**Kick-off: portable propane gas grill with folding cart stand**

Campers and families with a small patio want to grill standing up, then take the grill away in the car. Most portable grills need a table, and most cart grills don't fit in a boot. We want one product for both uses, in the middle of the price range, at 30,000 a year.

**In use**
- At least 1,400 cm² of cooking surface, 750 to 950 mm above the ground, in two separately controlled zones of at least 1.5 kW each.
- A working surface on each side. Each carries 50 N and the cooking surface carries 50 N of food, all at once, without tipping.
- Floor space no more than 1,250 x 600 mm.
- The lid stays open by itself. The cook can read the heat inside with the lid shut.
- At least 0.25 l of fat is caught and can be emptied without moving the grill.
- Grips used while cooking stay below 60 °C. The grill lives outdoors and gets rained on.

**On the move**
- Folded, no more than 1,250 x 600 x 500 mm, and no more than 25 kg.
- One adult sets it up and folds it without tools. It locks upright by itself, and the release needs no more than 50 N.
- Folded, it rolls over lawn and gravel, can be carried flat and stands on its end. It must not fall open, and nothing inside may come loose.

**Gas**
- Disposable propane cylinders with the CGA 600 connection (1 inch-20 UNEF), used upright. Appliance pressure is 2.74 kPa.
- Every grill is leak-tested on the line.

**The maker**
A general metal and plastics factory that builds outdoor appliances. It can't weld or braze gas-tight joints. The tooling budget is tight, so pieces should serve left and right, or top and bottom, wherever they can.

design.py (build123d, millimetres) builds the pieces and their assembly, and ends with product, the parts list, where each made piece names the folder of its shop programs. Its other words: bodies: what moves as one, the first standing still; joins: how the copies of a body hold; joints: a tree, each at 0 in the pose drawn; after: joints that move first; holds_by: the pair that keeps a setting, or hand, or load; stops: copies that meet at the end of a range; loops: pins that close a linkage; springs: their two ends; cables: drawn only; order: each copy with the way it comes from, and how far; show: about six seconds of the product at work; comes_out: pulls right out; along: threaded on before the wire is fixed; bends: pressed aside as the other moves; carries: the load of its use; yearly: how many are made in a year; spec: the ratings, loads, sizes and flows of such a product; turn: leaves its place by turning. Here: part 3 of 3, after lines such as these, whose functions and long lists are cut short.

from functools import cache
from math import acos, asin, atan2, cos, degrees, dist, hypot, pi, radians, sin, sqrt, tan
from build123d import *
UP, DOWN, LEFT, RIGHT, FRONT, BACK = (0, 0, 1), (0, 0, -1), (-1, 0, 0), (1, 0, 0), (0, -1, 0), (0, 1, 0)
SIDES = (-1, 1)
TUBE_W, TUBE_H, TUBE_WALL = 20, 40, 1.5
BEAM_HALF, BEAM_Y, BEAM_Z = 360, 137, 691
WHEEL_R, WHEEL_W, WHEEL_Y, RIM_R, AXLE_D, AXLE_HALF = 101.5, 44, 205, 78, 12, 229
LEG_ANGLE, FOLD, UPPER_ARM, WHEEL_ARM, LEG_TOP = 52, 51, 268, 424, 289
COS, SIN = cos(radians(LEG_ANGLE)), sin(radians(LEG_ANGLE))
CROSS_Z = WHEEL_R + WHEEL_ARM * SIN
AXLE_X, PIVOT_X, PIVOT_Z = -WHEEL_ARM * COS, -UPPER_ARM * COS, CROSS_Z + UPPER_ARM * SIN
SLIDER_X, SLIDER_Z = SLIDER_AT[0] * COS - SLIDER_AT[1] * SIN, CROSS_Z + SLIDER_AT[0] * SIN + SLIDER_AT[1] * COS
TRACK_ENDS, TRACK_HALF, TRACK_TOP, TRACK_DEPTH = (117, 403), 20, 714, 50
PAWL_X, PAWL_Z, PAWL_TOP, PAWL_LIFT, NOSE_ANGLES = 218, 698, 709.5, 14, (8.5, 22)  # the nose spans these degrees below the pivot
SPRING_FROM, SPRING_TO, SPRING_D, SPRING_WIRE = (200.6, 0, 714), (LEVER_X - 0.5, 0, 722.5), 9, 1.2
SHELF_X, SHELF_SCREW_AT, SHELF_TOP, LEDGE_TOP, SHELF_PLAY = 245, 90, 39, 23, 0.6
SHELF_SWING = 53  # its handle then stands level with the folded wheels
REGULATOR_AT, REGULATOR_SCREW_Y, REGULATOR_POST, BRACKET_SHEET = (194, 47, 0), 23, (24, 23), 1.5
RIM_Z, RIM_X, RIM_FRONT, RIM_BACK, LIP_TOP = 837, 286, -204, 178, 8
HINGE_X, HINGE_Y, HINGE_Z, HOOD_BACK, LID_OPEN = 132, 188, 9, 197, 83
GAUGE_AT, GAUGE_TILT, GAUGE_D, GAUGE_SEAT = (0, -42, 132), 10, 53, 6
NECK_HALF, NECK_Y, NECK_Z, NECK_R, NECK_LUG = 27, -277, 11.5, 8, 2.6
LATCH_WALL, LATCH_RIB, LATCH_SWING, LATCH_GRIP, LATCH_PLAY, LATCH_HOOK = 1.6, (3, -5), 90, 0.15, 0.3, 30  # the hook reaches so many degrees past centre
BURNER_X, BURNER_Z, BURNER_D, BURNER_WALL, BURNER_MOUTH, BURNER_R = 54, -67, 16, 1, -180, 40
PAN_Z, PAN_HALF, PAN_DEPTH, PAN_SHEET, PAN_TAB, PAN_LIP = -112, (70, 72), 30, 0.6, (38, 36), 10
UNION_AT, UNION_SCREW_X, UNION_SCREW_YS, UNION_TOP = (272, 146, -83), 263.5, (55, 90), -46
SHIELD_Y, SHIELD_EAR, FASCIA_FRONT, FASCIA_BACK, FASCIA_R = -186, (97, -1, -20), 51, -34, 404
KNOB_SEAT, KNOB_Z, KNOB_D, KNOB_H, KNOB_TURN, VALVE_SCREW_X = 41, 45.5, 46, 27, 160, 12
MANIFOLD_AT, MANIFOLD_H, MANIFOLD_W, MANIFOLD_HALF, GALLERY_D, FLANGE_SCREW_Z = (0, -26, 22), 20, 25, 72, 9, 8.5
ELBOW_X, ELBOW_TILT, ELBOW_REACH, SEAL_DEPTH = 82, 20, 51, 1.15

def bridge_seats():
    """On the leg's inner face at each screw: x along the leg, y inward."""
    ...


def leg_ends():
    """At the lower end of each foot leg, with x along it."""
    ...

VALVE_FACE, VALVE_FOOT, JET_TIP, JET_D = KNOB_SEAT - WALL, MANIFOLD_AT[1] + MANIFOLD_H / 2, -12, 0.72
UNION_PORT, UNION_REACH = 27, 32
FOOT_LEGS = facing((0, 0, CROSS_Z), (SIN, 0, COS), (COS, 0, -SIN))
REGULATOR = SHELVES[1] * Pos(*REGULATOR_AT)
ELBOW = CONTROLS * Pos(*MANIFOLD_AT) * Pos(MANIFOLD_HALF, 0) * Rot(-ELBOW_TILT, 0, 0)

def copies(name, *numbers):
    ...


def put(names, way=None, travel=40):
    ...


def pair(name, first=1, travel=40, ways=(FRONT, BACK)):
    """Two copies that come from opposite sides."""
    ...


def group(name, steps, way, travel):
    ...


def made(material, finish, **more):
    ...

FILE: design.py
def thread(male, d, pitch, start, end):
    return {"male": male, "d": d, "pitch": pitch, "from": list(start), "to": list(end)}


def shelf_steps(n):
    ends = (BACK, FRONT) if n == 1 else (FRONT, BACK)
    front, rear = [put(f"Front cap-{n}")], [put(f"Rear cap-{n}", ends[1], 80)]
    if n == 1:  # the detents are pressed into the loose caps
        front.append(put("Shelf detent-2", FRONT, 30))
        rear = group("cap with detent", [put("Rear cap-1"), put("Shelf detent-1", BACK, 30)], FRONT, 80)
    return [*front, put(f"Shelf handle-{n}", ends[1], 60), *rear, put(f"Shelf panel-{n}", UP, 70),
            put(copies("Ledge screw", *range(4 * n - 3, 4 * n + 1)), DOWN, 70), put(copies("Shelf handle screw", 2 * n - 1, 2 * n), DOWN, 60)]

def foot_frame_steps():
    legs = [{"put": [f"Foot leg-{n}"], "path": [list(Plane(FOOT_LEGS * end.location).x_dir * -25), [0, side * 100, 0]]} for n, side, end in zip((1, 2), SIDES, leg_ends())]
    screws = [{"put": [f"Bridge screw-{n}"], "path": [list((Plane(FOOT_LEGS * seat.location).y_dir * 17)), [-60 * SIN, 0, -60 * COS]]} for n, seat in enumerate(bridge_seats(), 1)]
    return [put("Foot bridge-1"), *legs, *screws, put(copies("Tube cap", 5, 6), (-COS, 0, SIN))]


def burner_steps(n):
    return [{"group": f"burner {n}", "steps": [put(f"Burner-{n}"), put(f"Insect screen-{n}", FRONT), put(f"Air shutter-{n}", FRONT)]},
            {"put": [f"@burner {n}"], "path": [[0, 12, 0], [0, 32, 10], [0, 0, 120]]}]


def handle_steps(n):
    both = lambda name: put(copies(name, 2 * n - 1, 2 * n), FRONT, 120)
    return [both("Heat break"), both("Handle support"), put(f"Handle-{n}", FRONT, 100), both("Wave washer"), both("Handle screw")]


INSIDE, ENDS, ALONG_LEG, OFF_LEG = (BACK, FRONT), (LEFT, RIGHT), (COS, 0, SIN), (-SIN, 0, COS)
GAUGE_UP = Vector(UP).rotate(Axis.X, GAUGE_TILT)
PAINT, PLASTIC = "#cfcfcf paint", "#d6d6d6 plastic"
STEEL, PRESSING = made("mild steel S235", PAINT), made("steel DC01", PAINT)
GALVANISED, STAINLESS = made("galvanised steel DX51D", "zinc steel"), made("stainless steel 304", "stainless steel")
NYLON, HOT_RESIN, STIFF_PP = made("PA6-GF30", PLASTIC), made("PPS-GF40", PLASTIC), made("PP-GF30", PLASTIC)

MADE = {
    **dict.fromkeys(["Beam", "Foot leg", "Wheel leg", "Cross tube", "Shelf handle", "Track"], STEEL),
    **dict.fromkeys(["Foot tab", "Axle channel"], PRESSING),
    **dict.fromkeys(["Heat shield", "Union bracket", "Regulator bracket"], GALVANISED),
    **dict.fromkeys(["Burner", "Cross-light bracket", "Drip pan"], STAINLESS),
    **dict.fromkeys(["Pan rail", "Air shutter"], {**STAINLESS, "flexible": True}),
    **dict.fromkeys(["Lid", "Bowl", "Bezel"], made("aluminium A380", "#d9d9d9 paint")),
    "Knob": NYLON,
    **dict.fromkeys(["Handle", "Handle support", "Control panel"], HOT_RESIN),
    **dict.fromkeys(["Front cap", "Rear cap", "Shelf panel", "Foot bridge"], STIFF_PP),
    "Wheel": made("PP", "#8c8c8c plastic"), "Tyre": made("foam", "#bdbdbd rubber"), "Latch grip": made("silicone", "black rubber"),
    "Pivot washer": made("PA6", "dark grey plastic"), "Tube clip": made("PA6-GF30", "dark grey plastic", flexible=True), "Handle latch": {**NYLON, "flexible": True},
    "Slider roller": made("cold-heading steel C10C", "zinc steel"), "Latch roller": made("brass C360", "brass"), "Shelf detent": made("rubber EPDM", "black rubber"),
    **dict.fromkeys(["Axle", "Pivot sleeve", "Crossing sleeve"], made("mild steel S235", "zinc steel")),
    **dict.fromkeys(["Pivot lug", "Clevis"], made("structural steel S355", PAINT)),
    "Cart latch": made("structural steel S355", "zinc steel"), "Latch spring": made("stainless spring steel 301", "stainless steel"),
    "Grid": made("cast iron", "black enamel"), **dict.fromkeys(["Manifold", "Handle bar"], made("aluminium 6061-T6", "aluminium")),
}
BRASS, A2 = {"material": "brass", "finish": "brass"}, {"material": "stainless steel", "finish": "stainless steel"}
VALVE = {"bought": "propane plug valve 1.75 kW, flange inlet, push to turn, with piezo flame-jet igniter and 0.72 mm jet", **BRASS}
BOUGHT = {
    **dict.fromkeys(["Ledge screw", "Bracket screw", "Track screw"], {"bought": "TAPPING 4.2x13"}),
    **dict.fromkeys(["Burner screw", "Cross-light screw", "Union bracket screw", "Shield screw"], {"bought": "TAPPING 4.2x13", **A2}), "Rail screw": {"bought": "TAPPING 4.2x9.5", **A2},
    **dict.fromkeys(["Bar screw", "Bridge screw", "Bowl screw", "Shelf screw"], {"bought": "TAPPING 6.3x16"}),
    **dict.fromkeys(["Regulator screw", "Valve screw"], {"bought": "ISO7045 M4x8"}), "Union screw": {"bought": "ISO7045 M6x12"},  # with a locking patch
    "Manifold screw": {"bought": "ISO7045 M4x25"}, "Valve seal": {"bought": "ORING 6x1.5", "material": "rubber FKM"},
    **dict.fromkeys(["Clip screw", "Bumper screw"], {"bought": "TAPPING 4.2x9.5"}), "Shelf handle screw": {"bought": "TAPPING 4.2x16"}, "Panel screw": {"bought": "TAPPING 5.5x16"},
    "Handle screw": {"bought": "ISO7045 M5x40", **A2}, "Wave washer": {"bought": "DIN137 M5", **A2},
    "Pivot bolt": {"bought": "ISO4017 M8x35"}, "Crossing bolt": {"bought": "ISO7045 M8x60"}, "Washer": {"bought": "ISO7089 M8"}, "Lock nut": {"bought": "ISO7040 M8"},
    "Slider clip": {"bought": "DIN6799 6", **A2}, "Pin clip": {"bought": "DIN6799 4", **A2},
    "Thermometer nut": {"bought": "thin nut with fine thread, ISO 8675 M10 x 1", **A2, "threads": [thread(False, 10, 1, (0, 0, 0), (0, 0, 5))]},
    "Bumper": {"bought": "screw-on rubber bumper 20 x 12.7 with a moulded-in washer", "material": "rubber EPDM", "finish": "black rubber"},
    "Insect screen": {"bought": "woven wire mesh, 1.6 mm openings, rolled to a sleeve 13 long for a 14 bore", **A2, "flexible": True},
    "Leg strap": {"bought": "hook-and-loop cinch strap 25 x 380", "material": "PA6", "finish": "dark grey plastic", "grams": 10},
    "Heat break": {"bought": "mica insulating pad 35 x 30 x 3, 500 C", "material": "mica", "finish": "#bdbdb5 paint", "grams": 6},
    "Knob ring": {"bought": "knob compression ring for a 9.5 mm hub", "material": "spring steel", "finish": "zinc steel", "flexible": True},
    "Slider pin": {"bought": "grooved clevis pin 8 x 53", "material": "steel", "finish": "zinc steel"},
    "Latch pin": {"bought": "grooved clevis pin 6 x 44", "material": "steel", "finish": "zinc steel"},
    "Hinge pin": {"bought": "grooved clevis pin 6 x 13", **A2},
    "Shoulder screw": {"bought": "thread-forming shoulder screw 5/16 x 13/16 in, 1/4 in thread", "material": "steel", "finish": "zinc steel", "threads": [thread(True, 6.3, -2, (0, 0, -TUBE_W - SHELF_PLAY), (0, 0, -35))]},
    "Axle cap": {"bought": "push-on cap nut for a 12 mm axle", "material": "spring steel", "finish": "dark grey paint", "flexible": True},
    "Tube cap": {"bought": "ribbed plug for flat-oval tube 40 x 20", "material": "LDPE", "finish": PLASTIC},
    "Thermometer": {"bought": "bimetal lid thermometer 50 to 370 C, 53 mm dial", **A2, "grams": 40, "threads": [thread(True, 10, 1, (0, 0, 0), (0, 0, -18))]},
    "Valve body": {**VALVE, "threads": [*[thread(False, 4, 0.7, (0, VALVE_FOOT, z), (0, VALVE_FOOT + 7.5, z)) for z in (MANIFOLD_AT[2] + k * FLANGE_SCREW_Z for k in SIDES)],
                                        *[thread(False, 4, 0.7, (s * VALVE_SCREW_X, 0, VALVE_FACE), (s * VALVE_SCREW_X, 0, VALVE_FACE - 6.5)) for s in SIDES]]},
    "Valve plug": VALVE,
    "Manifold plug": {"bought": "taper plug M10 x 1", **BRASS, "threads": [thread(True, 10, 1, (0, 0, 1), (0, 0, -10))]},
    "Inlet elbow": {"bought": "long gas elbow M10 x 1 taper with flare nut", **BRASS, "threads": [thread(True, 10, 1, (1, 0, 0), (-10, 0, 0))]},
    "Hose union": {"bought": "90 degree gas union elbow with two flare nuts and an M6 mounting hole", "material": "brass", "finish": "nickel", "threads": [thread(False, 6, 1, (0, 0, 0), (0, 0, 12))]},
    "Regulator": {"bought": "propane regulator 2.74 kPa, CGA 600 inlet", "material": "zinc", "finish": "zinc", "grams": 220,
                  "threads": [thread(False, 25.4, 1.27, (0, 0, -32), (0, 0, -14)), *[thread(False, 4, 0.7, (0, s * REGULATOR_SCREW_Y, 0), (0, s * REGULATOR_SCREW_Y, 8)) for s in SIDES]]},
}
UNION_IN, UNION_OUT = (Vector(UNION_AT) + Vector(0, -UNION_PORT, RIM_Z) + Vector(way) * UNION_REACH for way in (DOWN, LEFT))
ELBOW_LEG = Plane(ELBOW * Pos(ELBOW_X - MANIFOLD_HALF, 0, -ELBOW_REACH))
NECK_AT = [0, NECK_Y, RIM_Z + NECK_Z]
REGULATOR_OUT = REGULATOR.position + Vector(-44, 0, 8)


def hose(*points):
    return {"d": 11, "finish": "stainless steel", "through": [["frame", list(point), list(way)] for point, way in points]}


product = {
    "name": "Portable propane grill on a folding cart",
    "yearly": 30000,
    "pieces": {**{name: {"folder": name.lower().replace(" ", "_").replace("-", "_"), **how} for name, how in MADE.items()}, **BOUGHT},
    "bodies": {
        "frame": ["Beam-1"],
        "foot legs": [*copies("Foot leg", 1, 2), "Foot bridge-1", *copies("Bridge screw", 1, 2, 3, 4), *copies("Tube cap", 5, 6), *copies("Pivot washer", 1, 2),
                      *copies("Crossing sleeve", 1, 2), *copies("Crossing bolt", 1, 2), *copies("Washer", 3, 4), *copies("Lock nut", 3, 4)],
        "wheel frame": [*copies("Wheel leg", 1, 2), "Cross tube-1", "Clevis-1", "Axle channel-1", *copies("Tube cap", 7, 8), *copies("Tube clip", 1, 2),
                        *copies("Clip screw", 1, 2, 3, 4), *copies("Bumper", 1, 2), *copies("Bumper screw", 1, 2), "Axle-1", *copies("Axle cap", 1, 2), "Slider pin-1", "Slider clip-1"],
        "front roller": ["Slider roller-1"],
        "rear roller": ["Slider roller-2"],
        "latch roller": ["Latch roller-1"],
        "front wheel": ["Wheel-1", "Tyre-1"],
        "rear wheel": ["Wheel-2", "Tyre-2"],
        "pawl": ["Cart latch-1", "Latch grip-1"],
        "left shelf": ["Shelf panel-1", "Front cap-1", "Rear cap-1", "Shelf handle-1", *copies("Ledge screw", 1, 2, 3, 4), *copies("Shelf handle screw", 1, 2),
                       *copies("Shelf detent", 1, 2), *copies("Shoulder screw", 1, 2)],
        "lid": ["Lid-1", "Bezel-1", "Thermometer-1", "Thermometer nut-1", "Handle-1",
                *[f"{name}-{n}" for name in ("Heat break", "Handle support", "Wave washer", "Handle screw") for n in (1, 2)]],
        "catch": ["Handle latch-1"],
        "left knob": ["Knob-1", "Knob ring-1", "Valve plug-1"],
        "right knob": ["Knob-2", "Knob ring-2", "Valve plug-2"],
        "pan": ["Drip pan-1"],
    },
    "joins": [  # all welds are MIG fillets
        *[[f"{name}-{n}", f"Beam-{n}", "weld"] for name in ("Pivot lug", "Foot tab") for n in (1, 2)],
        *[[name, f"Wheel leg-{n}", "weld"] for name in ("Cross tube-1", "Axle channel-1") for n in (1, 2)],
        ["Clevis-1", "Cross tube-1", "weld"],
        *[[f"Tube cap-{n}", tube, "press"] for n, tube in enumerate([*copies("Beam", 1, 2, 1, 2), *copies("Foot leg", 1, 2), *copies("Wheel leg", 1, 2)], 1)],
        *[[f"{outer}-{n}", f"{inner}-{n}", "press"] for outer, inner in (("Tyre", "Wheel"), ("Knob", "Valve plug")) for n in (1, 2)],  # a knob is a push fit that its ring keeps tight
        *[[f"Knob ring-{n}", f"Knob-{n}", "clamp"] for n in (1, 2)],
        *[[f"Axle cap-{n}", "Axle-1", "press"] for n in (1, 2)],  # its spring teeth bend aside and bite into the axle
        *[[f"Grid-{n}", "Bowl-1", "rests"] for n in (1, 2)],
        ["Latch grip-1", "Cart latch-1", "press"],
        ["Shelf detent-1", "Rear cap-1", "press"], ["Shelf detent-2", "Front cap-1", "press"],
        ["Leg strap-1", "Handle bar-1", "press"],  # wound tight, it grips the bar
        *[[f"{name}-{n}", f"Burner-{n}", how] for name, how in (("Air shutter", "clamp"), ("Insect screen", "press")) for n in (1, 2)],
    ],
    "joints": [
        {"name": "lid", "type": "hinge", "on": "frame", "moves": "lid", "at": [0, HINGE_Y, RIM_Z + HINGE_Z], "axis": [-1, 0, 0], "range": [0, LID_OPEN], "after": {"lid catch": LATCH_SWING},
         "holds_by": "hand"},  # open, it rests past centre on its stops
        {"name": "lid catch", "type": "hinge", "on": "lid", "moves": "catch", "at": NECK_AT, "axis": list(LEFT), "range": [0, LATCH_SWING], "holds_by": ["Handle latch-1", "Handle-1"]},
        *[{"name": f"{name} valve", "type": "hinge", "on": "frame", "moves": f"{name} knob", "at": [s * BURNER_X, SHIELD_Y - KNOB_SEAT, RIM_Z + BURNER_Z], "axis": list(FRONT),
           "range": [0, KNOB_TURN],  # the stem is also pushed in 3.5 to leave its off notch
           "holds_by": [f"Valve plug-{n}", f"Valve body-{n}"]} for n, name, s in ((1, "left", -1), (2, "right", 1))],
        {"name": "pan", "type": "slide", "on": "frame", "moves": "pan", "at": [0, 0, RIM_Z + PAN_Z], "axis": list(LEFT), "range": [0, 140], "comes_out": True,
         "holds_by": ["Pan rail-1", "Drip pan-1"]},  # past the rails it is lowered between the legs
        {"name": "left shelf", "type": "hinge", "on": "frame", "moves": "left shelf", "at": [-SHELF_X, 0, BEAM_Z], "axis": list(BACK), "range": [0, SHELF_SWING],
         "holds_by": ["Shelf detent-2", "Beam-2"]},
        {"name": "cart latch", "type": "hinge", "on": "frame", "moves": "pawl", "at": [PAWL_X, 0, PAWL_Z], "axis": list(BACK), "range": [0, PAWL_LIFT]},
        {"name": "fold", "type": "hinge", "on": "frame", "moves": "foot legs", "at": [PIVOT_X, 0, PIVOT_Z], "axis": list(FRONT), "range": [0, FOLD], "after": {"cart latch": PAWL_LIFT},  # upright, the pawl locks it
         "holds_by": ["Tube clip-1", "Handle bar-1"]},  # the legs swing 0.14 degrees past 0 to the slot's end
        {"name": "crossing", "type": "hinge", "on": "foot legs", "moves": "wheel frame", "at": [0, 0, CROSS_Z], "axis": list(BACK)},
        *[{"name": name, "type": "hinge", "on": "wheel frame", "moves": name, "at": [AXLE_X, s * WHEEL_Y, WHEEL_R], "axis": list(BACK)} for name, s in (("front wheel", -1), ("rear wheel", 1))],
        *[{"name": name, "type": "hinge", "on": "wheel frame", "moves": name, "at": [SLIDER_X, s * TRACK_HALF, SLIDER_Z], "axis": list(BACK)}
          for name, s in (("front roller", -1), ("latch roller", 0), ("rear roller", 1))],
    ],
    "loops": [{"between": ["frame", "wheel frame"], "type": "slot", "at": [SLIDER_X, 0, SLIDER_Z], "axis": list(BACK), "along": list(RIGHT)}],
    "stops": [
        {"joint": "lid", "at": 0, "between": ["Lid-1", "Bowl-1"]}, {"joint": "lid", "at": LID_OPEN, "between": ["Lid-1", "Bowl-1"]},
        {"joint": "pan", "at": 0, "between": ["Drip pan-1", "Bowl-1"]},
        *[{"joint": "left shelf", "at": angle, "between": ["Front cap-1", "Beam-2"]} for angle in (0, SHELF_SWING)],
        *[{"joint": "lid catch", "at": angle, "between": ["Handle latch-1", "Handle-1"]} for angle in (0, LATCH_SWING)],
        {"joint": "cart latch", "at": 0, "between": ["Cart latch-1", "Latch roller-1"]}, {"joint": "cart latch", "at": PAWL_LIFT, "between": ["Cart latch-1", "Track-1"]},
        {"joint": "fold", "at": 0, "between": ["Slider roller-1", "Track-1"]}, {"joint": "fold", "at": FOLD, "between": ["Bumper-1", "Beam-1"]},
    ],
    "bends": [["Handle latch-1", "Handle-2"],
              *[[f"{name}-{n}", by] for n in (1, 2) for name, by in (("Tube clip", "Handle bar-1"), ("Pan rail", "Drip pan-1"), ("Shelf detent", f"Beam-{n}"))]],
    "springs": [{"copy": "Latch spring-1", "from": ["frame", list(SPRING_FROM)], "to": ["pawl", list(SPRING_TO)]}],
    "cables": [
        hose((REGULATOR_OUT, LEFT), ((305, 88, 689), (-0.85, 0.5, 0)), (UNION_IN, UP)),
        hose((UNION_OUT, LEFT), ((203, 117, 721), (-0.15, -0.25, -1)), ((153, 59, 695), (-1, -0.7, 0.4)), ((104, 0, 721), FRONT), ((96, -95, 720), (-0.2, -1, 0)), (ELBOW_LEG.origin, ELBOW_LEG.z_dir)),
    ],
    "order": [
        put("Beam-1"), put(["Pivot lug-1", "Foot tab-1"], BACK), put("Handle bar-1", BACK), put("Leg strap-1", BACK, 150),
        *group("rear beam", [put("Beam-2"), put(["Pivot lug-2", "Foot tab-2"], FRONT)], BACK, 60), *pair("Bar screw", 1, 50),
        put(copies("Tube cap", 1, 2), LEFT), put(copies("Tube cap", 3, 4), RIGHT),
        *group("firebox", [
            put("Bowl-1"), put(copies("Pan rail", 1, 2), DOWN), put(copies("Rail screw", 1, 2, 3, 4), DOWN),
            *burner_steps(1), *burner_steps(2), put(copies("Burner screw", 1, 2), UP, 120),
            put("Cross-light bracket-1", UP, 120), put(copies("Cross-light screw", 1, 2), UP, 120),
            *group("controls", [
                put("Manifold-1"), put("Manifold plug-1", LEFT), put("Inlet elbow-1", RIGHT),
                put(copies("Valve seal", 1, 2), UP), *[put([f"Valve body-{n}", f"Valve plug-{n}"], UP) for n in (1, 2)], put(copies("Manifold screw", 1, 2, 3, 4), DOWN),
                put("Control panel-1", FRONT, 120), put(copies("Valve screw", 1, 2, 3, 4), FRONT),
                *[step for n in (1, 2) for step in group(f"knob {n}", [put(f"Knob-{n}"), put(f"Knob ring-{n}", BACK)], FRONT, 40)],
                put("Heat shield-1", BACK, 60), put(copies("Panel screw", 1, 2, 3), BACK, 60)], FRONT, 100),
            put(copies("Shield screw", 1, 2, 3, 4), DOWN, 80),
            *handle_steps(2),
            put("Union bracket-1", DOWN, 100), put(copies("Union bracket screw", 1, 2), DOWN, 100), put("Hose union-1", DOWN, 80), put("Union screw-1", BACK, 80)], UP, 150),
        put(copies("Bowl screw", 1, 2, 3, 4), DOWN, 110),
        *group("left shelf", shelf_steps(1), LEFT, 260), *pair("Shoulder screw", 1, 60, INSIDE),
        *group("right shelf", [*shelf_steps(2), *group("regulator", [put("Regulator bracket-1"), put("Regulator-1", UP, 60), put(copies("Regulator screw", 1, 2), DOWN)], DOWN, 80),
                               put(copies("Bracket screw", 1, 2, 3, 4), DOWN, 60)], RIGHT, 260),
        *pair("Shoulder screw", 3, 60, INSIDE), *pair("Shelf screw", 1, 45, INSIDE),
        *group("track", [put("Track-1"), put("Cart latch-1", DOWN, 90), put("Latch pin-1", FRONT, 70), put("Pin clip-1", DOWN), put("Latch grip-1", UP), put("Latch spring-1", UP)], DOWN, 140),
        put([*copies("Bowl screw", 5, 6), *copies("Track screw", 1, 2)], DOWN, 110),
        {"put": ["Latch roller-1"], "path": [[-15, 0, -15], [0, 0, -40]]}, *pair("Slider roller"),
        *group("legs", [
            put("Cross tube-1"), put("Clevis-1", OFF_LEG), *pair("Wheel leg"), put("Axle channel-1", -Vector(ALONG_LEG)),
            put(copies("Tube cap", 7, 8), ALONG_LEG), put(copies("Tube clip", 1, 2), OFF_LEG), put(copies("Clip screw", 1, 2, 3, 4), OFF_LEG),
            put(copies("Bumper", 1, 2), OFF_LEG), put(copies("Bumper screw", 1, 2), OFF_LEG),
            *pair("Pivot washer"), *group("foot frame", foot_frame_steps(), (COS, 0, -SIN), 400),
            *pair("Crossing sleeve", 1, 60), *pair("Crossing bolt", 1, 80), *pair("Washer", 3, 30, INSIDE), *pair("Lock nut", 3, 30, INSIDE),
            put("Axle-1", FRONT, 480),
            *[step for n, way in ((1, FRONT), (2, BACK)) for step in group(f"wheel {n}", [put(f"Wheel-{n}"), put(f"Tyre-{n}", way, 60)], way, 80)],
            *pair("Axle cap")], DOWN, 120),
        *pair("Pivot sleeve", 1, 40, INSIDE), *pair("Washer", 1, 30, INSIDE), *pair("Pivot bolt", 1, 60, INSIDE), *pair("Lock nut"),
        {"put": ["Slider pin-1"], "path": [[0, -54, 0], [-110, 0, -40], [0, -200, 0]]}, put("Slider clip-1", DOWN),
        put(copies("Grid", 1, 2), UP, 60),
        *group("lid", [
            put("Lid-1"), put("Bezel-1", GAUGE_UP), put("Thermometer-1", GAUGE_UP, 80), put("Thermometer nut-1", -GAUGE_UP, 160),
            *handle_steps(1)], UP, 80),
        *pair("Hinge pin", 1, 30, ENDS), put(copies("Pin clip", 2, 3), DOWN, 60),
        {**put("Handle latch-1", (0, 0.7, 0.7), 30), "turn": {"at": NECK_AT, "axis": list(LEFT), "angle": LATCH_SWING}},
        {"put": ["Drip pan-1"], "path": [[-162, 0, 0], [0, 0, -120]]},
    ],
    "carries": [{"on": copies("Grid", 1, 2), "newtons": 50}, {"on": ["Shelf panel-1"], "newtons": 50}, {"on": ["Shelf panel-2"], "newtons": 50}],
    "spec": {
        "size": [1120, 510, 980], "grams": 21000, "hot": {"Burner-1": 450, "Burner-2": 450, "Grid-1": 320, "Grid-2": 320},
        "loads": [{"in": "Manifold-1", "bar": 0.035}],
        "flows": [{"of": "propane", "bar": 0.0274, "in": list(ELBOW_LEG.origin + ELBOW_LEG.z_dir * 15), "out": [s * BURNER_X, SHIELD_Y - 4, RIM_Z + BURNER_Z],
                   "open": {f"{name} valve": 90}, "shut": {f"{name} valve": 0}, "bore": 3} for name, s in (("left", -1), ("right", 1))],
    },
    "show": [
        {"move": {"lid catch": LATCH_SWING}, "seconds": 0.4}, {"move": {"lid": LID_OPEN}, "seconds": 1.2}, {"move": {"left valve": 90, "right valve": 90}, "seconds": 0.8},
        {"move": {"left valve": 0, "right valve": 0}, "seconds": 0.6}, {"move": {"lid": 0}, "seconds": 1}, {"move": {"lid catch": 0, "cart latch": PAWL_LIFT}, "seconds": 0.3},
        {"move": {"fold": FOLD}, "seconds": 1.6}, {"move": {"left shelf": SHELF_SWING, "cart latch": 0}, "seconds": 0.8},
    ],
}
